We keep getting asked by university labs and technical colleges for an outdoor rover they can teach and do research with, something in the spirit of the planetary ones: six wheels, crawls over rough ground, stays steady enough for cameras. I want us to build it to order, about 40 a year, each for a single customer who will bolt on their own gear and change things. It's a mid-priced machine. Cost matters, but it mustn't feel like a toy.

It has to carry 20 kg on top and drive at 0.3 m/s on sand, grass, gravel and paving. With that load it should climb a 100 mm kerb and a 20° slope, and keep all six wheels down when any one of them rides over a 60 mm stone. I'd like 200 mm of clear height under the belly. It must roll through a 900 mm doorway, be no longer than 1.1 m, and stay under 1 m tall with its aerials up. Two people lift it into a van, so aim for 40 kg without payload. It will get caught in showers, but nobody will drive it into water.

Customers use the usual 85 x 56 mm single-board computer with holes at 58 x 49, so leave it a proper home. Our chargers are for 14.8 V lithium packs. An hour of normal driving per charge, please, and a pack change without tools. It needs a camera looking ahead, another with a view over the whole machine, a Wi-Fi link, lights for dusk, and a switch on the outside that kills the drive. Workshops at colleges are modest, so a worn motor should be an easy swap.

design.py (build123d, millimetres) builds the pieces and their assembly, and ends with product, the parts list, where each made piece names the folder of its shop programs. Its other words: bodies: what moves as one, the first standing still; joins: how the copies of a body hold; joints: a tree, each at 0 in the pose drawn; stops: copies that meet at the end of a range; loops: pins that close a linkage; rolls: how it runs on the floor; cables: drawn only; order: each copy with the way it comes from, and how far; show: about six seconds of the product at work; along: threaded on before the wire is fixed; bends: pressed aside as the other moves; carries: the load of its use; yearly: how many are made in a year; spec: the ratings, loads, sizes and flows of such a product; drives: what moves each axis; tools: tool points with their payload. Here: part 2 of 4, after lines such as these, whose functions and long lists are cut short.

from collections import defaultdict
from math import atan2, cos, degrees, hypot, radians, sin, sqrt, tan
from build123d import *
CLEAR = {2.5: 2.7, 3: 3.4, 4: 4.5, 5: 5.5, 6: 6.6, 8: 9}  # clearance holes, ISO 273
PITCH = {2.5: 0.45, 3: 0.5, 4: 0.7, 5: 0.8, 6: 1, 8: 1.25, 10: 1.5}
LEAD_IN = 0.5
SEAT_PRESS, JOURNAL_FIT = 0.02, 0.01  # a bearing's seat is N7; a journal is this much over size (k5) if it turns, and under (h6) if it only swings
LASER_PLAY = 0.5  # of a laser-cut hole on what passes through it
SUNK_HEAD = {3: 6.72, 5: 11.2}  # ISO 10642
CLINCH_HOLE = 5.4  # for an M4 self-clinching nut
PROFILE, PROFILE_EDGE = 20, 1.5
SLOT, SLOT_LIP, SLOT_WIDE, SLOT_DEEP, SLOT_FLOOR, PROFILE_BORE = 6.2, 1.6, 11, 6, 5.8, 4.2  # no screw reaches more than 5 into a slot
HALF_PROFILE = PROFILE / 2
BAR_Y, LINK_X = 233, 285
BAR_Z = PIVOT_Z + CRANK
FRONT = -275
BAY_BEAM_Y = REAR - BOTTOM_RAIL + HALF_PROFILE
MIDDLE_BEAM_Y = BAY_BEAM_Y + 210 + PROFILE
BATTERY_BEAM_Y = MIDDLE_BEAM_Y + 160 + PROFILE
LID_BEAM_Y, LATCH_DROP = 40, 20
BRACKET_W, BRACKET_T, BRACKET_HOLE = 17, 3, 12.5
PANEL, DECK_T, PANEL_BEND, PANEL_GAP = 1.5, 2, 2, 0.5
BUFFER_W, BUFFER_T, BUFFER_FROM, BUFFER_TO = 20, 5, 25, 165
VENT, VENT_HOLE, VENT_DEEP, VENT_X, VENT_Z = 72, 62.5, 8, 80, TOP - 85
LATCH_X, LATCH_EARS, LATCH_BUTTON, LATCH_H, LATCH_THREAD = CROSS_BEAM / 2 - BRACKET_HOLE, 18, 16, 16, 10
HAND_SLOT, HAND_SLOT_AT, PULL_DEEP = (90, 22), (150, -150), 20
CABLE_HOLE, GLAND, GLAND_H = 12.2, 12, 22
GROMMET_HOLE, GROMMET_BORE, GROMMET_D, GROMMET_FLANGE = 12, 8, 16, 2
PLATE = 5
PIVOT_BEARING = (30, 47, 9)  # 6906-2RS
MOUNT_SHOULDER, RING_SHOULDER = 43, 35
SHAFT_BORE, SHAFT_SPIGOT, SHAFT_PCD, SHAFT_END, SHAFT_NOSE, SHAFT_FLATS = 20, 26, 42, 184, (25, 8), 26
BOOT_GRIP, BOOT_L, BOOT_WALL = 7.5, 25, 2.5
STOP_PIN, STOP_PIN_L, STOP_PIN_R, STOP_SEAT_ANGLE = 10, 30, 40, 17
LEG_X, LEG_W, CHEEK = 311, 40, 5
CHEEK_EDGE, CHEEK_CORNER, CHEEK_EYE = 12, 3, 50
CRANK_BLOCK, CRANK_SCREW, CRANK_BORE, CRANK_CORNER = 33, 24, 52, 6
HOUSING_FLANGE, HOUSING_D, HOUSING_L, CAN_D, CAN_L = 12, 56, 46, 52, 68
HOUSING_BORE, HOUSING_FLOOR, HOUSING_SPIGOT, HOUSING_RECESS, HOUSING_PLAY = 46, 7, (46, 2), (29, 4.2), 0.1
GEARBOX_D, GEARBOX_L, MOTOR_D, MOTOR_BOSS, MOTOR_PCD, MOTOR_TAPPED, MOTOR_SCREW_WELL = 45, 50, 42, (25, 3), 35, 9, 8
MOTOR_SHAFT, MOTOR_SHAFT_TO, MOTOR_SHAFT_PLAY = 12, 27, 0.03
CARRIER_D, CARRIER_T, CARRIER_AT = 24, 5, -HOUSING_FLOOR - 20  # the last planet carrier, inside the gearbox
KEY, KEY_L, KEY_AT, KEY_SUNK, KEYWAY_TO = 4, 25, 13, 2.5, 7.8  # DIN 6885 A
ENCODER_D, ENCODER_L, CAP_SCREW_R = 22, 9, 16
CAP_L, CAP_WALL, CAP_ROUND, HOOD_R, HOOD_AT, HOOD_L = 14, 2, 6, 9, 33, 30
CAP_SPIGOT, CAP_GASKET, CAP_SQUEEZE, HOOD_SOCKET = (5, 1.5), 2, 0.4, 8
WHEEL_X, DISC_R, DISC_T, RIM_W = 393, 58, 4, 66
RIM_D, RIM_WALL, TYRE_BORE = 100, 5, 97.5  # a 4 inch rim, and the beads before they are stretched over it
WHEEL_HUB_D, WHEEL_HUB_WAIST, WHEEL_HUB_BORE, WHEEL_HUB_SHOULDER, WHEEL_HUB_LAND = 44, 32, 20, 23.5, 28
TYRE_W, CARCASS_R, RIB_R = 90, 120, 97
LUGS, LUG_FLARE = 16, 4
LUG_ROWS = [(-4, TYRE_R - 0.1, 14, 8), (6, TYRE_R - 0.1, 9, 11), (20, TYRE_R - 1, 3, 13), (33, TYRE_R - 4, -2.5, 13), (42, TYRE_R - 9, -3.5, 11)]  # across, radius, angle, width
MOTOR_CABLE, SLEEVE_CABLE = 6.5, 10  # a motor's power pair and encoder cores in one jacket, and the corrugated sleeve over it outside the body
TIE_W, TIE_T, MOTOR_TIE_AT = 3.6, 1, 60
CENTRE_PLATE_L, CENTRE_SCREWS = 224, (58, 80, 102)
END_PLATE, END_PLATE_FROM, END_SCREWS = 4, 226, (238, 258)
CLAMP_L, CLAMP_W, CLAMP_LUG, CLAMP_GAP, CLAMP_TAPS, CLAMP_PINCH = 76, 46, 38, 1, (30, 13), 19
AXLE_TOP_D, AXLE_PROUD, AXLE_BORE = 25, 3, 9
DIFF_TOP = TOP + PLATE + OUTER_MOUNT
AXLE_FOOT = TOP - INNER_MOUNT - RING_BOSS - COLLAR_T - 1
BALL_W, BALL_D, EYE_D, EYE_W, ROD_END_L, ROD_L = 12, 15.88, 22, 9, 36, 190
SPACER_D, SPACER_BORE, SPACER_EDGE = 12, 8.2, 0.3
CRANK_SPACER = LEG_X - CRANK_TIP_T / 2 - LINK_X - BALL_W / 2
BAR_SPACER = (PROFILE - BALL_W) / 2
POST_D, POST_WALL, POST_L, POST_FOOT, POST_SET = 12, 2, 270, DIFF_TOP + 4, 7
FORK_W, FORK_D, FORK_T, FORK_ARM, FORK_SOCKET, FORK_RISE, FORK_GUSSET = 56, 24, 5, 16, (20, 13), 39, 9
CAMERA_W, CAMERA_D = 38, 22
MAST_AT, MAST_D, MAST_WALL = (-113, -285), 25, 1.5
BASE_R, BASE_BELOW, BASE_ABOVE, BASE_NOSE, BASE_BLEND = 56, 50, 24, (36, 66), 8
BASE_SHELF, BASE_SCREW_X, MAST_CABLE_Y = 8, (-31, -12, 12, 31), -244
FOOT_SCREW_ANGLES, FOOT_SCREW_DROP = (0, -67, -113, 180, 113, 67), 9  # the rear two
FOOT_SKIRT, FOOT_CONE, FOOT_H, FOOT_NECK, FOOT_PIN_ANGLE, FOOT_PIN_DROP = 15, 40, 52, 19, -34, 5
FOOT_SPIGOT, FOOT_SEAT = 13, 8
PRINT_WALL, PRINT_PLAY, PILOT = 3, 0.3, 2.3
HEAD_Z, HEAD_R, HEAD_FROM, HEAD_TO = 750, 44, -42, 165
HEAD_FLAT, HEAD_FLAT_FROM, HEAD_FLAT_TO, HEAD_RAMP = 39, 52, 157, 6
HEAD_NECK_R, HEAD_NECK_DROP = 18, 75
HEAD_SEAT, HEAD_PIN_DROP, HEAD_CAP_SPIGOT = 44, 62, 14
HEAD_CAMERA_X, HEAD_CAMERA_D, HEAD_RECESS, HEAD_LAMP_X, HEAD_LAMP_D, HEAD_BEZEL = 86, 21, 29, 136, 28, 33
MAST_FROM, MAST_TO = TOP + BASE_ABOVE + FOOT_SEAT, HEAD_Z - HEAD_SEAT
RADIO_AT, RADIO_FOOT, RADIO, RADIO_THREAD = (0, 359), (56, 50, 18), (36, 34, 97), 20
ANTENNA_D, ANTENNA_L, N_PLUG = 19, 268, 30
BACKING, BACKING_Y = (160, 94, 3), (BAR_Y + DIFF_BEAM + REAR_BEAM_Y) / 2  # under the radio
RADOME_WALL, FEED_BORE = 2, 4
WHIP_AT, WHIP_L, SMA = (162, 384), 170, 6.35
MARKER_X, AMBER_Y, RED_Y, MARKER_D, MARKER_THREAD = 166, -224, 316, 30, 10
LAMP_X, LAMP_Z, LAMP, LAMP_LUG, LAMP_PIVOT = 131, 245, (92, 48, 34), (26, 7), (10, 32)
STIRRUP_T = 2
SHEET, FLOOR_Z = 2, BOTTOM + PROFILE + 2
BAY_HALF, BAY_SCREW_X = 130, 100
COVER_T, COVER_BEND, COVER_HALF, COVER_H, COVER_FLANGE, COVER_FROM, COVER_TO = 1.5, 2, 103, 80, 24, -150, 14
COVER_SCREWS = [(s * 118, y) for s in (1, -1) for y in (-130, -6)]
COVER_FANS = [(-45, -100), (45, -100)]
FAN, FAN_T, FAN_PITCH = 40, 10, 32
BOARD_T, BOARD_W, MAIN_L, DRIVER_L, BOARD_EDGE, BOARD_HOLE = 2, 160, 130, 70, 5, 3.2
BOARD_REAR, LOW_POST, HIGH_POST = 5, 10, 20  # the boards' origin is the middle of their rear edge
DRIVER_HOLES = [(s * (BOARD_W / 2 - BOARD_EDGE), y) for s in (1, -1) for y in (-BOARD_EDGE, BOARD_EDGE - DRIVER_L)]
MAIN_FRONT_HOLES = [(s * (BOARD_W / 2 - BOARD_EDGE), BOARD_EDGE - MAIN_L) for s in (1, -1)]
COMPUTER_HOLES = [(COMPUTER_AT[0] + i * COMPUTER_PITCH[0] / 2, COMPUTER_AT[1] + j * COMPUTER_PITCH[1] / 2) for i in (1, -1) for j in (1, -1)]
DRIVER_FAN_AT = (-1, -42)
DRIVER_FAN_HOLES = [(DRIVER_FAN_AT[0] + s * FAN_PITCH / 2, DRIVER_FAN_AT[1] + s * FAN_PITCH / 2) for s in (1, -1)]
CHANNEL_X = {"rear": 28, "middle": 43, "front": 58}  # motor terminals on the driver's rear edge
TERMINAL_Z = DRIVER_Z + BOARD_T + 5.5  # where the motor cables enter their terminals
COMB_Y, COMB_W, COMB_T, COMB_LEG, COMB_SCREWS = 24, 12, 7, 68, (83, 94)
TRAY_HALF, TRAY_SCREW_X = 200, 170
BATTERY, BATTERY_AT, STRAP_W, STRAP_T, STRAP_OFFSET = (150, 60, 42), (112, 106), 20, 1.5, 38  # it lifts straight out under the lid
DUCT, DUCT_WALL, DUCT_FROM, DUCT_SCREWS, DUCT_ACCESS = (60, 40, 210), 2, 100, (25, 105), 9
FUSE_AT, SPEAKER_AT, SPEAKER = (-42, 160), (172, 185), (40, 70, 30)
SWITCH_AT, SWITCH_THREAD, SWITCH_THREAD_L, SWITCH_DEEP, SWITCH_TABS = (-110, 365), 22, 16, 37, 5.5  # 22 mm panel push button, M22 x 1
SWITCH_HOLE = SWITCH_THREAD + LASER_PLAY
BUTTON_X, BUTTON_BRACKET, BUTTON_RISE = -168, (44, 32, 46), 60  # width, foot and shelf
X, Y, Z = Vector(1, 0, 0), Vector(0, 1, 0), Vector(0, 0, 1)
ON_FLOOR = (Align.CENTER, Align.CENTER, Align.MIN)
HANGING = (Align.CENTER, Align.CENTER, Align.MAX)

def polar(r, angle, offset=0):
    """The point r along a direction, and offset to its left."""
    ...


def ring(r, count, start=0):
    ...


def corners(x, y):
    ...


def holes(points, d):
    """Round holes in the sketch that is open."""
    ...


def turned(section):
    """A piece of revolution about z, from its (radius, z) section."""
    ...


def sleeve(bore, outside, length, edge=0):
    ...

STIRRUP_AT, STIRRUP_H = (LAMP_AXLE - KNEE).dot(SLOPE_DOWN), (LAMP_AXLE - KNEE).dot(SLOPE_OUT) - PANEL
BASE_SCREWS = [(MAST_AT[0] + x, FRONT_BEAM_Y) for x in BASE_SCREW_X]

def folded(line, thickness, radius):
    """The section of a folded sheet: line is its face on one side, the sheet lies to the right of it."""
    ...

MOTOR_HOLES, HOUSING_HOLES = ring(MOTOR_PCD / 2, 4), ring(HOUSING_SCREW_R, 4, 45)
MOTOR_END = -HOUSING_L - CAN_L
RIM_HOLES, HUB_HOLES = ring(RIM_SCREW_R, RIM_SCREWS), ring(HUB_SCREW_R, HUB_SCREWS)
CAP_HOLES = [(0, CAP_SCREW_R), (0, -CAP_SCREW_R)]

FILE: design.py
def make_inner_disc():
    with BuildPart() as disc:
        with BuildSketch():
            Circle(DISC_R)
            holes(RIM_HOLES, CLEAR[4])
            holes([(0, 0)], WHEEL_HUB_D + LASER_PLAY)  # the hub steadies it under a knock
        extrude(amount=DISC_T)
    return disc.part


def make_rim():
    """The drum between the discs that the tyre's beads sit on; the ring of screws centres it."""
    return sleeve(RIM_D - 2 * RIM_WALL, RIM_D, RIM_W)


def make_motor_cap():
    """Covers the encoder and the terminals, on a gasket. z = 0 lies on the motor's end; the hood on +x turns the cable back along the housing."""
    way, spigot = (MOTOR_CABLE + PRINT_PLAY) / 2, (HOUSING_BORE - PRINT_PLAY) / 2
    inside = spigot - CAP_SPIGOT[1]
    with BuildPart() as cap:
        with BuildSketch() as plan:
            Circle(CAN_D / 2)
            with Locations((HOOD_AT / 2, 0)):
                SlotCenterToCenter(HOOD_AT, 2 * HOOD_R)
            fillet([v for v in plan.vertices() if v.X > 0 and abs(hypot(v.X, v.Y) - CAN_D / 2) < 0.01], CAP_ROUND)
        extrude(amount=-CAP_L)
        fillet(cap.edges().group_by(Axis.Z)[0], CAP_ROUND)
        with Locations((HOOD_AT, 0, 0)):
            Cylinder(HOOD_R, HOOD_L - CAP_L, align=ON_FLOOR)
        Cylinder(CAN_D / 2 + PRINT_PLAY, HOOD_L, align=ON_FLOOR, mode=Mode.SUBTRACT)
        Cylinder(spigot, CAP_SPIGOT[0], align=ON_FLOOR)
        chamfer(cap.faces().filter_by(lambda f: abs(f.center().Z - CAP_SPIGOT[0]) < 0.01).filter_by(Axis.Z)[0].edges(), LEAD_IN)
        Cylinder(inside, CAP_SPIGOT[0], align=ON_FLOOR, mode=Mode.SUBTRACT)
        with BuildSketch():
            Circle(inside)
            with Locations(*[(x, y * 1.25) for x, y in CAP_HOLES]):
                Rectangle(8, CAP_SCREW_R, mode=Mode.SUBTRACT)  # screw bosses
        extrude(amount=CAP_WALL - CAP_L, mode=Mode.SUBTRACT)
        with Locations(Plane((0, 0, -CAP_WALL - way), z_dir=X)):
            Cylinder(way, HOOD_AT, align=ON_FLOOR, mode=Mode.SUBTRACT)
        with Locations((HOOD_AT, 0, -CAP_WALL - way)):
            Sphere(way + PRINT_PLAY, mode=Mode.SUBTRACT)
        with Locations((HOOD_AT, 0, HOOD_L - CAP_L)):
            CounterBoreHole(way, SLEEVE_CABLE / 2 + PRINT_PLAY, HOOD_SOCKET, HOOD_L - CAP_L + CAP_WALL + way)  # the sleeve is bedded in silicone here
        with Locations(*[Plane((x, y, -CAP_L), z_dir=-Z) for x, y in CAP_HOLES]):
            CounterSinkHole(CLEAR[3] / 2, SUNK_HEAD[3] / 2, counter_sink_angle=90)
    return cap.part


# ---------------------------------------------------------------- differential

BAR_UNDER = BAR_Z - HALF_PROFILE - PLATE
AXLE_SEAT, AXLE_TOP = BAR_UNDER - DIFF_TOP, BAR_Z + HALF_PROFILE + PLATE + AXLE_PROUD - DIFF_TOP
CLAMP_HOLES = corners(*CLAMP_TAPS)
CENTRE_HOLES = [(s * x, 0) for s in (1, -1) for x in CENTRE_SCREWS]
CLAMP_SUNK, CLAMP_BORE = 6, 11


def axle_section():
    """z = 0 bears on the upper bearing. The camera post stands in the top, and its cable drops through."""
    journal, foot, post, c = (PIVOT_BEARING[0] - JOURNAL_FIT) / 2, AXLE_FOOT - DIFF_TOP, POST_D / 2 + 0.1, LEAD_IN
    return [(AXLE_BORE / 2, foot), (journal - 1, foot), (journal, foot + 1), (journal, 0), (RING_SHOULDER / 2, 0), (RING_SHOULDER / 2, AXLE_SEAT),
            (AXLE_TOP_D / 2, AXLE_SEAT), (AXLE_TOP_D / 2, AXLE_TOP - 1), (AXLE_TOP_D / 2 - 1, AXLE_TOP), (post + c, AXLE_TOP), (post, AXLE_TOP - c),
            (post, POST_FOOT - DIFF_TOP), (AXLE_BORE / 2, POST_FOOT - DIFF_TOP)]


def make_axle():
    with BuildPart() as axle:
        with BuildSketch(Plane.XZ):
            Polygon(*axle_section(), align=None)
        revolve(axis=Axis.Z)
        with Locations(Plane((0, 0, POST_FOOT - DIFF_TOP + POST_SET), z_dir=Y)):
            Cylinder(4 / 2, RING_SHOULDER, align=ON_FLOOR, mode=Mode.SUBTRACT)  # M4 for the post's set screw
    return axle.part


def clamp_outline():
    """A round belly between two lugs."""
    with BuildSketch() as outline:
        Circle(CLAMP_W / 2)
        Rectangle(CLAMP_L, CLAMP_LUG)
        with Locations((0, CLAMP_GAP / 2)):
            Rectangle(2 * CLAMP_L, CLAMP_W, align=(Align.CENTER, Align.MIN), mode=Mode.INTERSECT)
        fillet([v for v in outline.vertices() if abs(hypot(v.X, v.Y) - CLAMP_W / 2) < 0.01], 7)
        chamfer([v for v in outline.vertices() if abs(v.X) > CLAMP_L / 2 - 1 and v.Y > CLAMP_GAP], 1)
        Circle(AXLE_TOP_D / 2, mode=Mode.SUBTRACT)
    return outline.sketch


def make_clamp_half():
    """Two of these, one turned round, grip the axle: each has one counterbored and one tapped hole across the gap."""
    outline = clamp_outline()
    with BuildPart() as half:
        extrude(outline, amount=HALF_PROFILE, both=True)
        with Locations(*[(x, y) for x, y in CLAMP_HOLES if y > 0]):
            Hole(6 / 2)  # M6
        with Locations(Plane((CLAMP_PINCH, CLAMP_LUG / 2, 0), z_dir=Y)):
            CounterBoreHole(CLEAR[6] / 2, CLAMP_BORE / 2, CLAMP_SUNK)
        with Locations(Plane((-CLAMP_PINCH, 0, 0), z_dir=Y)):
            Hole(6 / 2)  # M6
    return half.part


def make_centre_plate():
    ends = [(CENTRE_PLATE_L / 2, HALF_PROFILE + 2), (CLAMP_L / 2, CLAMP_W / 2), (-CLAMP_L / 2, CLAMP_W / 2), (-CENTRE_PLATE_L / 2, HALF_PROFILE + 2)]
    with BuildPart() as plate:
        with BuildSketch() as outline:
            Polygon(*ends, *[(-x, -y) for x, y in ends], align=None)
            fillet(outline.vertices(), 3)
            holes(CENTRE_HOLES, CLEAR[5])
            holes(CLAMP_HOLES, CLEAR[6])
            holes([(0, 0)], AXLE_TOP_D + LASER_PLAY)
        extrude(amount=PLATE)
    return plate.part


def make_end_plate():
    """About the link pin; x points outboard."""
    with BuildPart() as plate:
        with BuildSketch() as outline:
            Rectangle(LINK_X - END_PLATE_FROM, PROFILE + 4, align=(Align.MAX, Align.CENTER))
            fillet(outline.vertices().group_by(Axis.X)[0], 2)
            Circle(HALF_PROFILE + 2)
            holes([(x - LINK_X, 0) for x in END_SCREWS], CLEAR[5])
            holes([(0, 0)], SPACER_BORE)
        extrude(amount=END_PLATE)
    return plate.part


def make_crank_spacer():
    return sleeve(SPACER_BORE, SPACER_D, CRANK_SPACER, SPACER_EDGE)


def make_bar_spacer():
    return sleeve(SPACER_BORE, SPACER_D, BAR_SPACER, SPACER_EDGE)


# ---------------------------------------------------------------- masts

FORK_PIN_DROP, FORK_NUT_AT, FORK_BOSS = 7, 11.3, 13.3


def make_camera_post():
    return sleeve(POST_D - 2 * POST_WALL, POST_D, POST_L)


def make_camera_fork():
    """z = 0 rests on the post. A screw in a captive lock nut holds it there."""
    socket_d, socket_l = FORK_SOCKET
    inside = CAMERA_W / 2 + 0.1
    with BuildPart() as fork:
        with BuildSketch(Plane.XY.offset(-FORK_T / 2)):
            RectangleRounded(FORK_W, FORK_D, 3)
        extrude(amount=FORK_T)
        for x in (inside, -inside - FORK_T):
            with BuildSketch(Plane.YZ.offset(x)):
                Polygon((-FORK_D / 2, 0), (FORK_D / 2, 0), (FORK_ARM / 2, FORK_RISE), (-FORK_ARM / 2, FORK_RISE), align=None)
                with Locations((0, FORK_RISE)):
                    Circle(FORK_ARM / 2)
                holes([(0, FORK_RISE)], CLEAR[3])
            extrude(amount=FORK_T)
        with BuildSketch(Plane.XZ):
            for s in (1, -1):
                Polygon((s * inside, FORK_T / 2), (s * inside, FORK_T / 2 + FORK_GUSSET), (s * (inside - FORK_GUSSET), FORK_T / 2), align=None)
        extrude(amount=FORK_ARM / 2, both=True)
        Cylinder(socket_d / 2, socket_l, align=HANGING)
        Box(11, FORK_BOSS, socket_l, align=(Align.CENTER, Align.MIN, Align.MAX))
        Cylinder(POST_D / 2 + 0.15, socket_l, align=HANGING, mode=Mode.SUBTRACT)
        Hole(AXLE_BORE / 2)
        with Locations(Plane((0, 0, -FORK_PIN_DROP), x_dir=Z, z_dir=Y)):
            Cylinder(CLEAR[4] / 2, FORK_BOSS, align=ON_FLOOR, mode=Mode.SUBTRACT)
        with Locations((0, 0, -FORK_PIN_DROP + 4.3)):
            Box(7.3, FORK_NUT_AT, socket_l, align=(Align.CENTER, Align.MIN, Align.MAX), mode=Mode.SUBTRACT)  # nut slot
    return fork.part


def radial(r, angle, z):
    way = Vector(*polar(1, angle))
    return Plane(way * r + Z * z, z_dir=way)


def make_mast_base():
    """The black drum that sits astride the deck's front edge; z = 0 is the frame's top."""
    wide, reach = BASE_NOSE
    edge = FRONT - PANEL - MAST_AT[1] - PRINT_PLAY
    with BuildPart() as base:
        with BuildSketch(Plane.XY.offset(-BASE_BELOW)) as plan:
            Circle(BASE_R)
            Rectangle(wide, reach, align=(Align.CENTER, Align.MAX))
            fillet(plan.vertices().group_by(Axis.Y)[1], BASE_BLEND)
            fillet(plan.vertices().group_by(Axis.Y)[0], 1.5)
        extrude(amount=BASE_BELOW + BASE_ABOVE)
        with Locations((0, edge, DECK_T)):
            Box(3 * BASE_R, 2 * BASE_R, 2 * BASE_BELOW, align=(Align.CENTER, Align.MIN, Align.MAX), mode=Mode.SUBTRACT)
        with Locations((0, 0, DECK_T + BASE_SHELF)):
            Cylinder(BASE_R - PRINT_WALL, BASE_ABOVE, align=ON_FLOOR, mode=Mode.SUBTRACT)
        with BuildSketch(Plane.XY.offset(PRINT_WALL - BASE_BELOW)):
            Circle(BASE_R - PRINT_WALL)
            with Locations((0, edge - PRINT_WALL)):
                Rectangle(2 * BASE_R, 2 * BASE_R, align=(Align.CENTER, Align.MIN), mode=Mode.SUBTRACT)
        extrude(amount=BASE_BELOW + BASE_SHELF + 1, mode=Mode.SUBTRACT)  # hollow
        with Locations(*[(x - MAST_AT[0], y - MAST_AT[1]) for x, y in BASE_SCREWS]):
            Hole(CLEAR[5] / 2)
        with Locations((0, MAST_CABLE_Y - MAST_AT[1])):
            Hole(GROMMET_D / 2 + 0.5)
        with Locations(*[radial(BASE_R - 0.2, a, BASE_ABOVE - FOOT_SCREW_DROP) for a in FOOT_SCREW_ANGLES]):
            Hole(CLEAR[3] / 2, PRINT_WALL + 1)
            Cylinder(3, 1, align=ON_FLOOR, mode=Mode.SUBTRACT)
    return base.part


def make_mast_foot():
    """The flared foot; z = 0 lies on the base's rim."""
    spigot, skirt, socket, w = BASE_R - PRINT_WALL - PRINT_PLAY, BASE_R - 1, MAST_D / 2 + PRINT_PLAY / 2, PRINT_WALL
    with BuildPart() as foot:
        with BuildSketch(Plane.XZ):
            Polygon((spigot - 7, -FOOT_SPIGOT), (spigot - 1, -FOOT_SPIGOT), (spigot, 1 - FOOT_SPIGOT), (spigot, 0), (skirt, 0), (skirt - 2, FOOT_SKIRT),
                    (FOOT_NECK + 1, FOOT_CONE), (FOOT_NECK, FOOT_CONE + 3), (FOOT_NECK, FOOT_H), (socket + LEAD_IN, FOOT_H), (socket, FOOT_H - LEAD_IN),
                    (socket, FOOT_SEAT), (socket - w, FOOT_SEAT), (socket - w, FOOT_SEAT - w), (socket + w, FOOT_SEAT - w), (socket + w, FOOT_CONE - 1),
                    (spigot - w, FOOT_SKIRT - 2), (spigot - 7, 0), align=None)
        revolve(axis=Axis.Z)
        with Locations(*[radial(spigot, a, -FOOT_SCREW_DROP) for a in FOOT_SCREW_ANGLES]):
            Hole(PILOT / 2, 8)
        with Locations(radial(FOOT_NECK - 0.5, FOOT_PIN_ANGLE, FOOT_H - FOOT_PIN_DROP)):
            Hole(CLEAR[3] / 2, FOOT_NECK / 2)
            Cylinder(3, 1, align=ON_FLOOR, mode=Mode.SUBTRACT)
    return foot.part


MAST_PINS = [(FOOT_PIN_ANGLE, FOOT_H - FOOT_PIN_DROP - FOOT_SEAT), (90, HEAD_Z - HEAD_PIN_DROP - MAST_FROM)]


def make_mast():
    with BuildPart() as mast:
        Cylinder(MAST_D / 2, MAST_TO - MAST_FROM, align=ON_FLOOR)
        Hole(MAST_D / 2 - MAST_WALL)
        with Locations(*[radial(MAST_D / 2, a, z) for a, z in MAST_PINS]):
            Hole(PILOT / 2, 2 * MAST_WALL)
    return mast.part


HEAD_OPEN = HEAD_FROM + PRINT_WALL
CAP_PIN_X = HEAD_OPEN + HEAD_CAP_SPIGOT / 2
CAP_PINS = [Plane((CAP_PIN_X, *polar(HEAD_R - 0.2, a)), z_dir=(0, *polar(1, a))) for a in (-30, 30)]  # at the back
HEAD_SOCKET = 16


def make_head():
    """The barrel about x, with its two windows toward -y and a neck below."""
    w = PRINT_WALL
    with BuildPart() as head:
        with BuildSketch(Plane.YZ.offset(HEAD_OPEN)):
            Circle(HEAD_R)
        extrude(amount=HEAD_TO - HEAD_OPEN)
        fillet(head.edges().group_by(Axis.X)[-1], 1)
        with BuildSketch():
            Polygon((HEAD_FLAT_FROM - HEAD_RAMP, -HEAD_R - 0.5), (HEAD_FLAT_TO + HEAD_RAMP, -HEAD_R - 0.5), (HEAD_FLAT_TO, -HEAD_FLAT), (HEAD_FLAT_FROM, -HEAD_FLAT), align=None)
        extrude(amount=HEAD_R, both=True, mode=Mode.SUBTRACT)
        Cylinder(HEAD_NECK_R, HEAD_NECK_DROP, align=HANGING)
        with BuildSketch(Plane.YZ.offset(HEAD_OPEN)):
            Circle(HEAD_R - w)
        extrude(amount=HEAD_FLAT_FROM - HEAD_RAMP - HEAD_OPEN - w, mode=Mode.SUBTRACT)
        with BuildSketch(Plane.YZ.offset(HEAD_OPEN)):
            Circle(HEAD_R - w)
            with Locations((w - HEAD_FLAT, 0)):
                Rectangle(HEAD_R, 2 * HEAD_R, align=(Align.MAX, Align.CENTER), mode=Mode.SUBTRACT)
        extrude(amount=HEAD_TO - HEAD_OPEN - w, mode=Mode.SUBTRACT)
        with Locations(Plane((HEAD_CAMERA_X, -HEAD_FLAT, 0), z_dir=-Y)):
            Cylinder(HEAD_RECESS / 2 + 2, HEAD_SOCKET, align=HANGING)
            CounterBoreHole(HEAD_CAMERA_D / 2 + 0.15, HEAD_RECESS / 2, 5, HEAD_SOCKET)
        with Locations(Plane((HEAD_LAMP_X, -HEAD_FLAT, 0), z_dir=-Y)):
            Cylinder(HEAD_LAMP_D / 2 + w, HEAD_SOCKET, align=HANGING)
            Hole(HEAD_LAMP_D / 2 + 0.15, HEAD_SOCKET)
        with Locations(Plane((0, 0, -HEAD_NECK_DROP), z_dir=-Z)):
            CounterBoreHole(MAST_D / 2 - w, MAST_D / 2 + PRINT_PLAY / 2, HEAD_NECK_DROP - HEAD_SEAT, HEAD_NECK_DROP)
        with Locations(radial(HEAD_NECK_R - 0.5, 90, -HEAD_PIN_DROP), *CAP_PINS):
            Hole(CLEAR[3] / 2, 2 * w)
            Cylinder(3, 1, align=ON_FLOOR, mode=Mode.SUBTRACT)
    return head.part


def make_head_cap():
    spigot = HEAD_R - PRINT_WALL - PRINT_PLAY
    with BuildPart() as cap:
        with BuildSketch(Plane.YZ.offset(HEAD_FROM)):
            Circle(HEAD_R)
        extrude(amount=PRINT_WALL)
        fillet(cap.edges().group_by(Axis.X)[0], 1)
        with BuildSketch(Plane.YZ.offset(HEAD_OPEN)):
            Circle(spigot)
            Circle(spigot - 6, mode=Mode.SUBTRACT)
        extrude(amount=HEAD_CAP_SPIGOT)
        chamfer(cap.edges().group_by(Axis.X)[-1], 1)
        with Locations(*CAP_PINS):
            Hole(PILOT / 2, 11)
    return cap.part


def make_radio_foot():
    wide, deep, high = RADIO_FOOT
    with BuildPart() as foot:
        with BuildSketch():
            RectangleRounded(wide, deep, 5)
        extrude(amount=high)
        chamfer(foot.edges().group_by(Axis.Z)[-1], 1)
        Hole(RADIO_THREAD / 2 + 0.25)
        with BuildSketch():
            RectangleRounded(wide - 2 * PRINT_WALL, deep - 2 * PRINT_WALL, 2)
            Circle(RADIO_THREAD / 2 + 5, mode=Mode.SUBTRACT)
        extrude(amount=high - 4, mode=Mode.SUBTRACT)  # hollow below
    return foot.part


def make_backing_plate():
    """Under the rear deck; it leads a knock on the antenna to the two beams."""
    wide, long, thick = BACKING
    with BuildPart() as plate:
        with BuildSketch():
            RectangleRounded(wide, long, 5)
            holes([(0, RADIO_AT[1] - BACKING_Y)], RADIO_THREAD + LASER_PLAY)
        extrude(amount=thick)
    return plate.part


# ---------------------------------------------------------------- electronics bay

BAY_SCREWS = [(s * BAY_SCREW_X, y) for s in (1, -1) for y in (BAY_BEAM_Y, MIDDLE_BEAM_Y)]
TRAY_SCREWS = [(s * TRAY_SCREW_X, y) for s in (1, -1) for y in (MIDDLE_BEAM_Y, BATTERY_BEAM_Y)]
BAY_POSTS = [(x, y + BOARD_REAR) for x, y in DRIVER_HOLES + MAIN_FRONT_HOLES]
COMB_HOLES = [(s * x, COMB_Y) for s in (1, -1) for x in COMB_SCREWS]
BAY_NUTS = COVER_SCREWS + COMB_HOLES
TRAY_NUTS = [(0, DUCT_FROM + d) for d in DUCT_SCREWS] + [FUSE_AT]
COVER_FAN_HOLES = [(x + u, y + v) for x, y in COVER_FANS for u, v in corners(FAN_PITCH / 2, FAN_PITCH / 2)]
COVER_LINE = [(-COVER_HALF - COVER_FLANGE, 0), (-COVER_HALF + COVER_T, 0), (-COVER_HALF + COVER_T, COVER_H - COVER_T),
              (COVER_HALF - COVER_T, COVER_H - COVER_T), (COVER_HALF - COVER_T, 0), (COVER_HALF + COVER_FLANGE, 0)]
BUTTON_LINE = [(HALF_PROFILE, 0), (HALF_PROFILE - BUTTON_BRACKET[1], 0), (HALF_PROFILE - BUTTON_BRACKET[1], BUTTON_RISE),
               (HALF_PROFILE - BUTTON_BRACKET[1] - BUTTON_BRACKET[2], BUTTON_RISE)]
BUTTON_SCREWS = [(s * BUTTON_BRACKET[0] / 4, 0) for s in (1, -1)]
BUTTON_AT = (0, BUTTON_LINE[-1][0] + 19)
STRAP_GAP = BATTERY[1] / 2 + STRAP_T / 2


def make_bay_floor():
    with BuildPart() as floor:
        with BuildSketch():
            with Locations((0, (BAY_BEAM_Y + MIDDLE_BEAM_Y) / 2)):
                RectangleRounded(2 * BAY_HALF, MIDDLE_BEAM_Y - BAY_BEAM_Y + PROFILE, 3)
            holes(BAY_SCREWS, CLEAR[4])
            holes(BAY_POSTS, CLEAR[3])
            holes(BAY_NUTS, CLINCH_HOLE)
        extrude(amount=SHEET)
    return floor.part


def make_cable_comb():
    """The three motor cables of a side snap into it, so that the rocker's swing doesn't work them at their terminals."""
    high, r, tip, heel = TERMINAL_Z - FLOOR_Z, MOTOR_CABLE / 2, min(CHANNEL_X.values()) - MOTOR_CABLE - 1, COMB_SCREWS[-1] + COMB_W / 2
    with BuildPart() as comb:
        with BuildSketch(Plane.XZ) as outline:
            Polygon((COMB_LEG, 0), (heel, 0), (heel, COMB_T), (COMB_LEG + COMB_T, COMB_T), (COMB_LEG + COMB_T, high + r / 2), (tip, high + r / 2),
                    (tip, high - r - COMB_T), (COMB_LEG, high - r - COMB_T), align=None)
            fillet([v for v in outline.vertices() if v.Y > 0], 2)
            holes([(x, high) for x in CHANNEL_X.values()], MOTOR_CABLE)
        extrude(amount=COMB_W / 2, both=True)
        with Locations(*[(x, 0) for x in COMB_SCREWS]):
            Hole(CLEAR[4] / 2)
    return comb.part


def cover_top_cuts():
    """Fan grilles and screw holes."""
    with BuildSketch() as cuts:
        with Locations(*COVER_FANS):
            for y, length in ((-12, 22), (-6, 33), (0, 36), (6, 33), (12, 22)):
                with Locations((0, y)):
                    SlotOverall(length, 4)
        with Locations((0, BOARD_REAR + DRIVER_FAN_AT[1])), GridLocations(50, 8, 3, 5):
            SlotOverall(42, 4)
        with Locations(*COVER_FAN_HOLES):
            Circle(CLEAR[3] / 2)
    return cuts.sketch


def make_bay_cover():
    """A hood that is open fore and aft for the cables."""
    section, cuts = Plane.XZ.offset(-COVER_TO) * folded(COVER_LINE[::-1], COVER_T, COVER_BEND), Pos(0, 0, COVER_H) * cover_top_cuts()
    with BuildPart() as cover:
        extrude(section, amount=COVER_TO - COVER_FROM, dir=(0, -1, 0))
        extrude(cuts, amount=COVER_T, dir=(0, 0, -1), mode=Mode.SUBTRACT)
        with Locations(*COVER_SCREWS):
            Hole(CLEAR[4] / 2)
    return cover.part


def make_battery_plate():
    with BuildPart() as plate:
        with BuildSketch() as outline:
            with Locations((0, (MIDDLE_BEAM_Y + BATTERY_BEAM_Y) / 2)):
                Rectangle(2 * TRAY_HALF, BATTERY_BEAM_Y - MIDDLE_BEAM_Y + PROFILE)
            with Locations((0, MIDDLE_BEAM_Y)):
                Rectangle(2 * BAY_HALF + 4, PROFILE + 4, mode=Mode.SUBTRACT)
            fillet(outline.vertices(), 3)
            holes(TRAY_SCREWS, CLEAR[4])
            holes(TRAY_NUTS, CLINCH_HOLE)
            with Locations(*[(s * BATTERY_AT[0], BATTERY_AT[1]) for s in (1, -1)]), Locations(*corners(STRAP_OFFSET, STRAP_GAP + 1)):
                SlotOverall(STRAP_W + 6, STRAP_T + 2.5, mode=Mode.SUBTRACT)  # straps of the two bays
        extrude(amount=SHEET)
    return plate.part


def make_button_bracket():
    section = Plane.YZ * folded(BUTTON_LINE, SHEET, SHEET)
    with BuildPart() as bracket:
        extrude(section, amount=BUTTON_BRACKET[0] / 2, both=True)
        with Locations(*BUTTON_SCREWS):
            Hole(CLEAR[4] / 2)
        with Locations(BUTTON_AT):
            Hole(SWITCH_HOLE / 2)
    return bracket.part


def make_duct():
    wide, high, length = DUCT
    with BuildPart() as duct:
        with BuildSketch():
            Rectangle(wide, high)
            Rectangle(wide - 2 * DUCT_WALL, high - 2 * DUCT_WALL, mode=Mode.SUBTRACT)
        extrude(amount=length)
        with Locations(*[Plane((0, high / 2, d), z_dir=Y) for d in DUCT_SCREWS]):
            CounterBoreHole(CLEAR[4] / 2, DUCT_ACCESS / 2, high / 2)
    return duct.part


def board(length, screws, small=()):
    with BuildPart() as bare:
        with BuildSketch():
            RectangleRounded(BOARD_W, length, 2, align=(Align.CENTER, Align.MAX))
            holes(screws, BOARD_HOLE)
            if small:
                holes(small, CLEAR[2.5])
        extrude(amount=BOARD_T)
    return bare.part


def make_main_board():
    return board(MAIN_L, DRIVER_HOLES + MAIN_FRONT_HOLES, COMPUTER_HOLES)


def make_driver_board():
    return board(DRIVER_L, DRIVER_HOLES + DRIVER_FAN_HOLES)


# ---------------------------------------------------------------- standard parts

HEADS = {  # diameter, height, key
    "ISO4762": {2.5: (4.5, 2.5, 2), 3: (5.5, 3, 2.5), 4: (7, 4, 3), 5: (8.5, 5, 4), 6: (10, 6, 5), 8: (13, 8, 6)},
    "ISO7380": {3: (5.7, 1.65, 2), 4: (7.6, 2.2, 2.5), 5: (9.5, 2.75, 3)},
    "ISO10642": {3: (SUNK_HEAD[3], 1.86, 2), 5: (SUNK_HEAD[5], 3.1, 3)},
    "TAPPING": {2.9: (5.5, 2.4, 0)}, "ISO4026": {4: (4, 0, 2)},
}
NUTS = {  # across flats, height of the hexagon, whole height
    "ISO10511": {3: (5.5, 2.4, 4), 4: (7, 3.2, 5), 5: (8, 4.7, 6.2), 8: (13, 6.8, 9.2), 10: (16, 8.4, 11.4)},
    "ISO4035": {8: (13, 4, 4), 10: (16, 5, 5), 20: (30, 10, 10)},
}


def make_screw(standard, d, length):
    head, high, key = HEADS[standard][d]
    r, h = d / 2, head / 2
    tip = [(0, -length), (0.3, -length), (r, 0.8 * d - length)] if standard == "TAPPING" else [(0, -length), (r - 0.1 * d, -length), (r, 0.1 * d - length)]
    top = {"ISO4762": [(r, 0), (h, 0), (h, 0.9 * high), (0.9 * h, high), (0, high)],
           "ISO7380": [(r, 0), (h, 0), (h, 0.15 * high), (0.8 * h, 0.65 * high), (0.45 * h, high), (0, high)],
           "ISO10642": [(r, -high), (h, 0), (0, 0)],
           "ISO4026": [(r, 0), (0, 0)]}.get(standard, [(r, 0), (h, 0), (h, 0.45 * high), (0.85 * h, 0.8 * high), (0.55 * h, high), (0, high)])
    with BuildPart() as screw:
        with BuildSketch(Plane.XZ):
            Polygon(*tip, *top, align=None)
        revolve(axis=Axis.Z)
        with BuildSketch(Plane.XY.offset(top[-1][1])):
            if key:
                RegularPolygon(key / 2, 6, major_radius=False)
            else:
                Rectangle(d, d / 5)
                Rectangle(d / 5, d)
        extrude(amount=-0.55 * (high or d), mode=Mode.SUBTRACT)
    return screw.part


def hexagon(flats, high, bore, collar=0):
    with BuildPart() as piece:
        with BuildSketch():
            RegularPolygon(flats / 2, 6, major_radius=False)
        extrude(amount=high)
        if collar > high:
            Cylinder(0.46 * flats, collar, align=ON_FLOOR)
        Hole(bore / 2)
    return piece.part


def make_nut(standard, d):
    flats, high, whole = NUTS[standard][d]
    return hexagon(flats, high, d, whole)


def make_hammer_nut(d):
    """For slot 6: its shoulders bear under the lips at z = 0, and the slot runs along x."""
    with BuildPart() as nut:
        with BuildSketch(Plane.YZ):
            Polygon((-5, 0), (-5, -2.1), (-4, -3.1), (4, -3.1), (5, -2.1), (5, 0), (2.9, 0), (2.9, 1.3), (-2.9, 1.3), (-2.9, 0), align=None)
        extrude(amount=2.9, both=True)
        Hole(d / 2)
    return nut.part


def make_clinch_nut():
    return turned([(2, -0.9), (CLINCH_HOLE / 2, -0.9), (CLINCH_HOLE / 2, 0), (3.95, 0), (3.95, 2), (2, 2)])

def make_standoff(d, length, flats, stud=0):
    """Tapped right through, or with a stud below and a thread as deep above."""
    with BuildPart() as standoff:
        Cylinder(0.59 * flats, length, align=ON_FLOOR)
        chamfer(standoff.edges().filter_by(GeomType.CIRCLE), 0.08 * flats)
        with BuildSketch():
            RegularPolygon(flats / 2, 6, major_radius=False, rotation=30)
        extrude(amount=length, mode=Mode.INTERSECT)
        with Locations((0, 0, length)):
            Cylinder(d / 2, stud or length, align=HANGING, mode=Mode.SUBTRACT)
        if stud:
            Cylinder(d / 2 - 0.65 * PITCH[d], 1.5 * PITCH[d], align=HANGING)  # undercut
            with Locations((0, 0, -1.5 * PITCH[d])):
                Cylinder(d / 2, stud - 1.5 * PITCH[d], align=HANGING)
            chamfer(standoff.edges().group_by(Axis.Z)[0], 0.6 * PITCH[d])
    return standoff.part


def bearing_race(size):
    return size[0] + 0.32 * (size[1] - size[0])


def raceway(size, play):
    """The groove that the balls run in."""
    r, wide = bearing_race(size) / 2, size[2]
    return [(r + play, 0.3 * wide), (r + play - 0.08 * wide, 0.45 * wide), (r + play - 0.08 * wide, 0.55 * wide), (r + play, 0.7 * wide)]


def make_inner_ring(size):
    bore, r, wide, c = size[0] / 2, bearing_race(size) / 2, size[2], 0.3
    return turned([(bore, c), (bore + c, 0), (r - c, 0), (r, c), *raceway(size, 0), (r, wide - c), (r - c, wide), (bore + c, wide), (bore, wide - c)])


def make_outer_ring(size):
    """With its balls and seals, which lie a little below the faces."""
    (_, outside, wide), seal = size, bearing_race(size) / 2 + 0.1
    lip = outside / 2 - 0.12 * (outside - size[0])
    return turned([(seal, 0.3), (lip, 0.3), (lip, 0), (outside / 2 - 0.3, 0), (outside / 2, 0.3), (outside / 2, wide - 0.3), (outside / 2 - 0.3, wide),
                   (lip, wide), (lip, wide - 0.3), (seal, wide - 0.3), *raceway(size, 0.1)[::-1]])


def make_circlip(size):
    """As it sits in its groove, with the gap toward -y."""
    groove, _, thick, back, lug, gap = size
    r, across = groove / 2, gap / 2 + 2
    with BuildPart() as clip:
        with BuildSketch():
            with Locations((0, 0.2 * back)):
                Circle(r + 0.8 * back)
            with Locations((-across, -0.6 * r), (across, -0.6 * r)):
                Rectangle(4, r + lug, align=(Align.CENTER, Align.MAX))
            Circle(r + lug, mode=Mode.INTERSECT)
            Circle(r, mode=Mode.SUBTRACT)
            Rectangle(gap, r + 2 * lug, align=(Align.CENTER, Align.MAX), mode=Mode.SUBTRACT)
            holes([(s * across, -sqrt((r + lug - 2) ** 2 - across ** 2)) for s in (1, -1)], 2)  # for the pliers
        extrude(amount=thick)
    return clip.part


def make_stop_pin():
    r = STOP_PIN / 2
    return turned([(0, 0), (r - 0.5, 0), (r, 2), (r, STOP_PIN_L - 0.5), (r - 0.5, STOP_PIN_L), (0, STOP_PIN_L)])


def make_corner_bracket():
    """The corner is the z axis; the legs run along x and y."""
    t = BRACKET_T
    with BuildPart() as bracket:
        with BuildSketch():
            Polygon((0, 0), (PROFILE, 0), (PROFILE, t), (t, PROFILE), (0, PROFILE), align=None)
        extrude(amount=BRACKET_W / 2, both=True)
        with Locations((t, t, 0)):
            Box(PROFILE, PROFILE, BRACKET_W - 4, align=(Align.MIN, Align.MIN, Align.CENTER), mode=Mode.SUBTRACT)
        with Locations(Plane((BRACKET_HOLE, 0, 0), z_dir=Y), Plane((0, BRACKET_HOLE, 0), z_dir=X)):
            Hole(CLEAR[4] / 2, t + 1)
    return bracket.part


def make_angle_connector():
    """Fills the 45 degree wedge between two square-cut profiles; its legs lie on their inner faces, along x and at 135 degrees."""
    # A maker may mitre the profiles and use a plain angle instead
    t = BRACKET_T
    with BuildPart() as connector:
        with BuildSketch():
            with BuildLine():
                Polyline(polar(PROFILE, 225), polar(1, 225), (0, -1), (0, -PROFILE))
                ThreePointArc((0, -PROFILE), polar(PROFILE, 247.5), polar(PROFILE, 225))
            make_face()
        extrude(amount=HALF_PROFILE, both=True)
        with BuildSketch():
            Polygon((0, 0), (PROFILE, 0), (PROFILE, t), (t * tan(radians(22.5)), t), polar(PROFILE, 135, -t), polar(PROFILE, 135), align=None)
        extrude(amount=HALF_PROFILE, both=True)
        with BuildSketch():
            Circle(t)
        extrude(amount=SLOT / 2 - 0.2, both=True)  # the tongue that ties wedge and legs through the slots
        with Locations(Plane((BRACKET_HOLE, 0, 0), z_dir=Y), Plane((*polar(BRACKET_HOLE, 135), 0), z_dir=(*polar(1, 45), 0))):
            Hole(CLEAR[4] / 2, t + 1)
    return connector.part


def make_rod_end_body():
    """The ball's centre is the origin, its bore runs along y, the shank points to -z."""
    with BuildPart() as body:
        Cylinder(EYE_D / 2, EYE_W, rotation=(90, 0, 0))
        fillet(body.edges().filter_by(GeomType.CIRCLE), EYE_W * 0.15)
        with Locations((0, 0, -ROD_END_L)):
            Cylinder(12.5 / 2, ROD_END_L - BALL_D / 4 - EYE_D / 4, align=ON_FLOOR)
        with BuildSketch(Plane.XY.offset(-ROD_END_L)):
            RegularPolygon(14 / 2, 6, major_radius=False)
        extrude(amount=5)
        with Locations((0, 0, -ROD_END_L)):
            Cylinder(8 / 2, 16, align=ON_FLOOR, mode=Mode.SUBTRACT)
        with Locations((0, EYE_W / 2, 0), (0, -EYE_W / 2, 0)):
            Cylinder(BALL_D * 0.35 + EYE_D * 0.15, EYE_W * 0.1, rotation=(90, 0, 0), mode=Mode.SUBTRACT)  # the race lies a little below the eye's faces
        Sphere(BALL_D / 2 + 0.03, mode=Mode.SUBTRACT)
    return body.part


def make_rod_end_ball():
    with BuildPart() as ball:
        Sphere(BALL_D / 2)
        Box(BALL_D, BALL_W, BALL_D, mode=Mode.INTERSECT)
        Cylinder(8 / 2, BALL_W, rotation=(90, 0, 0), mode=Mode.SUBTRACT)
    return ball.part


def make_link_rod():
    return turned([(0, -ROD_L), (3.4, -ROD_L), (4, 0.6 - ROD_L), (4, -0.6), (3.4, 0), (0, 0)])


# ---------------------------------------------------------------- bought units

CAP_MOTOR_HOLES = ring(CAP_SCREW_R, 4, 45)
EYE_ANGLES = {"front": 200, "rear": 80, "middle": 320}
SHAFT_LANE = 6  # of each motor cable from the shaft's axis
EYE_HOLES, EYE_HOLE_D = [polar(12.5, a) for a in EYE_ANGLES.values()], 18


def make_gearmotor():
    """Planetary gearbox, motor and encoder; the front face lies on the housing's floor."""
    g, c, e, face, bore = GEARBOX_D / 2, MOTOR_D / 2, ENCODER_D / 2, -HOUSING_FLOOR, MOTOR_SHAFT / 2 + 0.05
    back, boss = face - GEARBOX_L, face + MOTOR_BOSS[1]
    with BuildPart() as motor:
        with BuildSketch(Plane.XZ):
            Polygon((0, MOTOR_END - ENCODER_L), (e, MOTOR_END - ENCODER_L), (e, MOTOR_END), (c, MOTOR_END), (c, back), (g - 0.5, back), (g, back + 0.5), (g, face - 0.5),
                    (g - 0.5, face), (MOTOR_BOSS[0] / 2, face), (MOTOR_BOSS[0] / 2, boss - 0.5), (MOTOR_BOSS[0] / 2 - 0.5, boss), (bore, boss),
                    (bore, CARRIER_AT + 0.1), (CARRIER_D / 2 + 1, CARRIER_AT + 0.1), (CARRIER_D / 2 + 1, CARRIER_AT - CARRIER_T), (0, CARRIER_AT - CARRIER_T), align=None)
        revolve(axis=Axis.Z)
        with Locations(*[(x, y, face) for x, y in MOTOR_HOLES]):
            Hole(4 / 2, MOTOR_TAPPED)
        with Locations(*[(x, y, MOTOR_END) for x, y in CAP_MOTOR_HOLES]):
            Hole(3 / 2, 8)
    return motor.part


def make_gearmotor_shaft():
    """With its key, and the planet carrier that it is one with."""
    with BuildPart() as shaft:
        with Locations((0, 0, MOTOR_SHAFT_TO)):
            Cylinder(MOTOR_SHAFT / 2 - 0.005, MOTOR_SHAFT_TO - CARRIER_AT, align=HANGING)
        chamfer(shaft.edges().group_by(Axis.Z)[-1], LEAD_IN)
        with Locations((0, 0, CARRIER_AT)):
            Cylinder(CARRIER_D / 2, CARRIER_T, align=HANGING)
        with BuildSketch(Plane.YZ.offset(MOTOR_SHAFT / 2 - KEY_SUNK)):
            with Locations((0, KEY_AT)):
                SlotOverall(KEY_L, KEY - 0.02, rotation=90)
        extrude(amount=KEY)
    return shaft.part


def make_tyre():
    """Foam-filled, with staggered chevron lugs that run over the shoulders to a rib on each sidewall."""
    bead, w = RIM_W / 2 + 0.2, TYRE_W / 2
    with BuildPart() as lug:
        for z, r, angle, wide in LUG_ROWS:
            with BuildSketch(Plane.XY.offset(z)):
                Polygon(polar(RIB_R - 2, angle, -wide / 2 - LUG_FLARE), polar(r, angle, -wide / 2), polar(r, angle, wide / 2), polar(RIB_R - 2, angle, wide / 2 + LUG_FLARE), align=None)
        loft(ruled=True)
    with BuildPart() as tyre:
        with BuildSketch(Plane.XZ):
            with BuildLine():
                Polyline((TYRE_BORE / 2, 0), (TYRE_BORE / 2, bead), (DISC_R + 0.5, bead), (DISC_R + 1.5, bead + 5), (DISC_R + 5, bead + 7))
                ThreePointArc((DISC_R + 5, bead + 7), ((DISC_R + RIB_R) / 2, w - 1.5), (RIB_R - 5, w - 1.5))
                Polyline((RIB_R - 5, w - 1.5), (RIB_R - 4, w), (RIB_R, w), (RIB_R + 1, w - 4))
                ThreePointArc((RIB_R + 1, w - 4), (CARCASS_R - 9, w - 10), (CARCASS_R - 2, w - 22))
                ThreePointArc((CARCASS_R - 2, w - 22), (CARCASS_R - 0.5, w / 4), (CARCASS_R, 0))
                Line((CARCASS_R, 0), (TYRE_BORE / 2, 0))
            make_face()
            mirror(about=Plane.XZ)
        revolve(axis=Axis.Z)
        with PolarLocations(0, LUGS):
            add(lug.part)
        with PolarLocations(0, LUGS, 180 / LUGS):
            add(lug.part.mirror(Plane.XY))
    return tyre.part


def make_eye_grommet():
    """z = 0 is the cheek's outer face."""
    with BuildPart() as grommet:
        Cylinder(CHEEK_EYE / 2, CHEEK, align=HANGING)
        with Locations((0, 0, 0.75), (0, 0, -CHEEK - 0.75)):
            Cylinder(CRANK_BORE / 2 - 0.1, 1.5)
        with Locations(*EYE_HOLES):
            Hole(EYE_HOLE_D / 2)
    return grommet.part


def make_cable_gland():
    r = GLAND / 2
    with BuildPart() as gland:
        with BuildSketch(Plane.XZ):
            Polygon((0, -8), (r, -8), (r, 5.5), (8.3, 5.5), (8.3, 17), (r, GLAND_H), (0, GLAND_H), align=None)
        revolve(axis=Axis.Z)
        with BuildSketch():
            RegularPolygon(15 / 2, 6, major_radius=False)
        extrude(amount=3.5)
        Hole(2.5)
    return gland.part


def make_v_ring(shaft, high, wall):
    """As it is sold: it is stretched over the shaft, and its lip is bent back by the face at z = 0."""
    r = shaft / 2 - 0.6
    return turned([(r, 1.5), (r + wall, -0.3), (r + wall + 1, -0.3), (r + wall + 1, 0.6), (r + wall, 2), (r + wall, high), (r, high)])


def make_deck_grommet():
    """z = 0 is the deck's upper face."""
    with BuildPart() as grommet:
        with Locations((0, 0, GROMMET_FLANGE / 2), (0, 0, -DECK_T - GROMMET_FLANGE / 2)):
            Cylinder(GROMMET_D / 2, GROMMET_FLANGE)
        fillet(grommet.edges().filter_by(GeomType.CIRCLE), 0.4 * GROMMET_FLANGE)
        Cylinder(GROMMET_HOLE / 2, DECK_T, align=HANGING)
        Hole(GROMMET_BORE / 2)
    return grommet.part


def make_buffer():
    with BuildPart() as buffer:
        Box(BUFFER_W, BUFFER_TO - BUFFER_FROM, BUFFER_T, align=(Align.CENTER, Align.MIN, Align.MAX))
        chamfer(buffer.edges().group_by(Axis.Z)[0], 1)
    return buffer.part


def make_vent():
    """Snaps into the rear panel, whose outer face is z = 0; y is up. Its louvres fall outward."""
    body = VENT_HOLE - LASER_PLAY
    with BuildPart() as vent:
        with BuildSketch():
            RectangleRounded(VENT, VENT, 4)
        extrude(amount=4)
        Box(body, body, VENT_DEEP, align=HANGING)
        with BuildSketch(Plane.YZ):
            Polygon((-body / 2 - 0.8, -PANEL), (-body / 2, -PANEL - 4), (body / 2, -PANEL - 4), (body / 2 + 0.8, -PANEL), align=None)  # barbs
        extrude(amount=10, both=True)
        Box(body - 2.4, body - 2.4, VENT_DEEP, align=HANGING, mode=Mode.SUBTRACT)
        with GridLocations(0, 8, 1, 6), Locations(Location((0, 0, 2), (45, 0, 0))):
            Box(body - 6, 4, 12, mode=Mode.SUBTRACT)
    return vent.part


def make_cable_boot():
    """Stretched over the inboard end of a rocker's shaft, which lies at z = 0; it grips the three cables and shuts the bore."""
    # It is slit to each hole, so that it goes on after the plugs have passed
    bore = SHAFT_NOSE[0] - 1
    with BuildPart() as boot:
        with Locations((0, 0, BOOT_GRIP)):
            Cylinder(bore / 2 + BOOT_WALL, BOOT_L, align=HANGING)
            Hole(bore / 2, BOOT_L - BOOT_WALL)
        with Locations(*[polar(SHAFT_LANE, a) for a in EYE_ANGLES.values()]):
            Hole(MOTOR_CABLE / 2 - 0.1)
    return boot.part


def cable_tie(bundle, head):
    """A strap drawn round a bundle's outline, with its ratchet head."""
    with BuildPart() as tie:
        with BuildSketch():
            add(offset(bundle, TIE_T, mode=Mode.PRIVATE))
            with Locations(head):
                Rectangle(5, 6)
            add(bundle, mode=Mode.SUBTRACT)
        extrude(amount=TIE_W / 2, both=True)
    return tie.part


def wrapped(r, at, cable):
    """A round can of radius r with a cable lying on it, on +x."""
    angle = degrees(atan2(sqrt(at ** 2 - (r - cable) ** 2), r - cable))
    (a, b), (c, d) = polar(r, angle), polar(cable, angle)
    with BuildSketch() as bundle:
        with BuildLine():
            ThreePointArc((a, b), (-r, 0), (a, -b))
            Line((a, -b), (at + c, -d))
            ThreePointArc((at + c, -d), (at + cable, 0), (at + c, d))
            Line((at + c, d), (a, b))
        make_face()
    return bundle.sketch


def make_motor_tie():
    return cable_tie(wrapped(CAN_D / 2, HOOD_AT, SLEEVE_CABLE / 2 + 0.2), (HOOD_AT + SLEEVE_CABLE / 2 + 2.5, 0))


def make_leg_tie():
    w, h, top = LEG_W / 2, HALF_PROFILE, HALF_PROFILE + SLEEVE_CABLE + 1
    with BuildSketch() as bundle:
        Polygon((-w, -h), (w, -h), (w, h), (4, top), (-4, top), (-w, h), align=None)
    return cable_tie(bundle.sketch, (0, top + 3))


def make_headlight():
    """Finned housing; z = 0 is the lens's face, y is up."""
    wide, high, deep = LAMP
    with BuildPart() as lamp:
        with BuildSketch():
            RectangleRounded(wide, high, 7)
        extrude(amount=-deep)
        chamfer(lamp.edges().group_by(Axis.Z)[0], 6)
        with Locations((0, 0, -deep)), GridLocations(0, 7, 1, 5):
            Box(wide, 3, 16, mode=Mode.SUBTRACT)
            with GridLocations(wide, 0, 2, 1):
                Box(5, 3, 2 * (deep - 9), mode=Mode.SUBTRACT)  # the fins run on along both sides
        with BuildSketch():
            RectangleRounded(wide - 8, high - 8, 4)
        extrude(amount=-3, mode=Mode.SUBTRACT)
        with BuildSketch(Plane.YZ):
            with Locations((LAMP_PIVOT[1], -LAMP_PIVOT[0])):
                Circle(LAMP_LUG[1])
                Rectangle(LAMP_PIVOT[1] - high / 2 + 1, 2 * LAMP_LUG[1], align=(Align.MAX, Align.CENTER))
                Circle(CLEAR[5] / 2, mode=Mode.SUBTRACT)
        extrude(amount=LAMP_LUG[0] / 2, both=True)
    return lamp.part


def make_headlight_lens():
    with BuildPart() as lens:
        with BuildSketch():
            RectangleRounded(LAMP[0] - 8, LAMP[1] - 8, 4)
        extrude(amount=-3)
        with GridLocations(0, 4, 1, 8), Locations((0, 0, 1.6)):
            Cylinder(2, LAMP[0] - 14, rotation=(0, 90, 0), mode=Mode.SUBTRACT)  # flutes
    return lens.part


def make_stirrup():
    """The headlight's bracket; z = 0 lies on the panel."""
    half, r = LAMP_LUG[0] / 2, LAMP_LUG[1] - 0.5
    with BuildPart() as stirrup:
        with BuildSketch(Plane.YZ):
            Polygon((-13, 0), (13, 0), (13, STIRRUP_T), (r, STIRRUP_H), (-r, STIRRUP_H), (-13, STIRRUP_T), align=None)
            with Locations((0, STIRRUP_H)):
                Circle(r)
            holes([(0, STIRRUP_H)], CLEAR[5])
        extrude(amount=half + STIRRUP_T, both=True)
        with Locations((0, 0, STIRRUP_T)):
            Box(2 * half, 30, 30, align=ON_FLOOR, mode=Mode.SUBTRACT)
        Hole(CLEAR[5] / 2)
    return stirrup.part


def make_marker_base():
    r, t = MARKER_D / 2, MARKER_THREAD / 2
    return turned([(0, -14), (t, -14), (t, 0), (r, 0), (r - 0.5, 2), (r - 3, 4), (0, 4)])


def make_marker_lens():
    with BuildPart() as lens:
        with BuildSketch(Plane.XZ):
            with BuildLine():
                Polyline((0, 11), (0, 4), (MARKER_D / 2 - 4, 4))
                TangentArc((0, 11), (MARKER_D / 2 - 4, 4), tangent=(1, 0))
            make_face()
        revolve(axis=Axis.Z)
    return lens.part


def make_switch(poles=(0,)):
    t, deep = SWITCH_THREAD / 2, SWITCH_DEEP - 7
    with BuildPart() as switch:
        with BuildSketch(Plane.XZ):
            Polygon((0, -deep), (t - 1, -deep), (t - 1, -SWITCH_THREAD_L), (t, -SWITCH_THREAD_L), (t, 0), (12.5, 0), (12.5, 1.4), (11.7, 2.2), (8.5, 2.2), (8.5, 2.5), (0, 2.5), align=None)
        revolve(axis=Axis.Z)
        with Locations(*[(s * SWITCH_TABS, y, -deep) for s in (1, -1) for y in poles]):
            Box(0.8, 4.8, 7, align=HANGING)
    return switch.part


def make_charge_socket():
    """With its sealing cap on."""
    t, deep = SWITCH_THREAD / 2, SWITCH_THREAD_L
    with BuildPart() as socket:
        with BuildSketch(Plane.XZ):
            Polygon((0, -deep), (t, -deep), (t, 0), (14, 0), (14, 2.5), (12, 2.5), (12, 11), (11, 12), (0, 12), align=None)
        revolve(axis=Axis.Z)
        with Locations((SWITCH_TABS, 0, -deep), (-SWITCH_TABS, 0, -deep)):
            Cylinder(1.5, 7, align=HANGING)
    return socket.part


def make_post_camera():
    """The lens looks along -y."""
    with BuildPart() as camera:
        Box(CAMERA_W, CAMERA_D, CAMERA_W)
        fillet(camera.edges().filter_by(Axis.Y), 2.5)
        with Locations((0, CAMERA_D / 2, CAMERA_W / 2)):
            Box(CAMERA_W / 2, CAMERA_D / 2, 2, align=(Align.CENTER, Align.MAX, Align.MIN))  # the ridge over its socket
        with Locations(Plane((0, -CAMERA_D / 2, 0), z_dir=-Y)):
            Cylinder(8, 13, align=ON_FLOOR)
            with Locations((0, 0, 13)):
                Hole(5.5, 1.5)
        with Locations(Plane((CAMERA_W / 2, 0, 0), z_dir=X), Plane((-CAMERA_W / 2, 0, 0), z_dir=-X)):
            Hole(3 / 2, 6)
    return camera.part


def make_head_camera():
    r = HEAD_CAMERA_D / 2
    return turned([(0, -34), (r, -34), (r, -5), (r + 2, -5), (r + 2, -2), (r - 2, -2), (r - 2, 3), (r - 5, 3), (r - 6, 1.5), (0, 2)])


def make_head_lamp():
    r, b = HEAD_LAMP_D / 2, HEAD_BEZEL / 2
    return turned([(0, -28), (r, -28), (r, 0), (b, 0), (b - 0.5, 2.5), (r - 1, 2.5), (r - 2, -2), (0, -2)])


def make_head_lamp_lens():
    r = HEAD_LAMP_D / 2 - 2
    return turned([(0, -2), (r, -2), (r, 0), (r / 2, 1), (0, 1.3)])


def make_radio():
    """Outdoor Wi-Fi radio: an N socket on top, a threaded gland below."""
    wide, deep, high = RADIO
    with BuildPart() as radio:
        with BuildSketch():
            RectangleRounded(wide, deep, 9)
        extrude(amount=high)
        fillet(radio.edges().group_by(Axis.Z)[-1], 3)
        with Locations((0, -deep / 2, high * 0.7)):
            Box(12, 1.6, 42, mode=Mode.SUBTRACT)  # signal window
        Cylinder(RADIO_THREAD / 2, RADIO_FOOT[2] + DECK_T + 13, align=HANGING)
        with Locations((0, 0, high)):
            Cylinder(16 / 2, 10, align=ON_FLOOR)
    return radio.part


def make_antenna_plug():
    r = ANTENNA_D / 2
    return turned([(8, 2), (r, 2), (r + 0.5, 8), (r + 0.5, 20), (r - 1, 21), (r - 1, N_PLUG), (FEED_BORE / 2, N_PLUG), (FEED_BORE / 2, 11), (8, 11)])


def make_antenna():
    """The radome, with the radiator that hangs in it from the cap."""
    r, top, inside = ANTENNA_D / 2, N_PLUG + ANTENNA_L, ANTENNA_D / 2 - RADOME_WALL
    return turned([(inside, N_PLUG), (r, N_PLUG), (r, top - 20), (r + 0.7, top - 20), (r + 0.7, top - 1), (r - 0.3, top), (0, top),
                   (0, 2 * N_PLUG), (FEED_BORE, 2 * N_PLUG), (FEED_BORE, top - RADOME_WALL), (inside, top - RADOME_WALL)])


def make_sma_socket():
    """z = 0 is the deck's upper face."""
    with BuildPart() as socket:
        with BuildSketch(Plane.XY.offset(-DECK_T)):
            RegularPolygon(9 / 2, 6, major_radius=False)
        extrude(amount=-2)
        with Locations((0, 0, -DECK_T)):
            Cylinder(SMA / 2, DECK_T + 8, align=ON_FLOOR)
            Cylinder(2, 12, align=HANGING)
    return socket.part


def make_whip():
    return turned([(SMA / 2, 3), (6.5, 3), (6.5, 32), (2.5, 44), (2.3, WHIP_L - 22), (3.5, WHIP_L - 20), (3.5, WHIP_L - 2), (2, WHIP_L), (0, WHIP_L), (0, 9), (SMA / 2, 9)])


LATCH_STUD_H = LATCH_DROP - LATCH_H + 9


def make_latch():
    """Push-button latch under the lid; z = 0 is the lid's underside. Its sprung jaws close under the stud's head."""
    with BuildPart() as latch:
        with BuildSketch():
            SlotCenterToCenter(2 * LATCH_EARS, 14)
            holes([(s * LATCH_EARS, 0) for s in (1, -1)], CLEAR[4])
        extrude(amount=-3)
        Cylinder(11, 6, align=HANGING)
        Cylinder(LATCH_BUTTON / 2, DECK_T, align=ON_FLOOR)
        with BuildSketch(Plane.XZ):
            Polygon((3.6, -6), (3.6, 4.8 - LATCH_H), (3.1, 4.8 - LATCH_H), (3.1, 4 - LATCH_H), (4, -LATCH_H), (4.9, -LATCH_H), (4.9, -6), align=None)
        revolve(axis=Axis.Z)
        with Locations((0, 0, -6)):
            Box(12, 1, LATCH_H, align=HANGING, mode=Mode.SUBTRACT)
            Box(1, 12, LATCH_H, align=HANGING, mode=Mode.SUBTRACT)
    return latch.part


def make_flush_pull():
    """A cup that snaps into the lid and keeps the rain out of its slot; z = 0 is the lid's upper face."""
    long, wide = (size - LASER_PLAY for size in HAND_SLOT)
    with BuildPart() as pull:
        with BuildSketch():
            SlotOverall(long + 8, wide + 8)
        extrude(amount=1)
        with BuildSketch():
            SlotOverall(long, wide)
        extrude(amount=-PULL_DEEP)
        with BuildSketch(Plane.YZ):
            Polygon((-wide / 2 - 0.8, -DECK_T), (-wide / 2, -DECK_T - 4), (wide / 2, -DECK_T - 4), (wide / 2 + 0.8, -DECK_T), align=None)  # barbs
        extrude(amount=10, both=True)
        with BuildSketch(Plane.XY.offset(1)):
            SlotOverall(long - 2.4, wide - 2.4)
        extrude(amount=0.2 - PULL_DEEP, mode=Mode.SUBTRACT)
    return pull.part
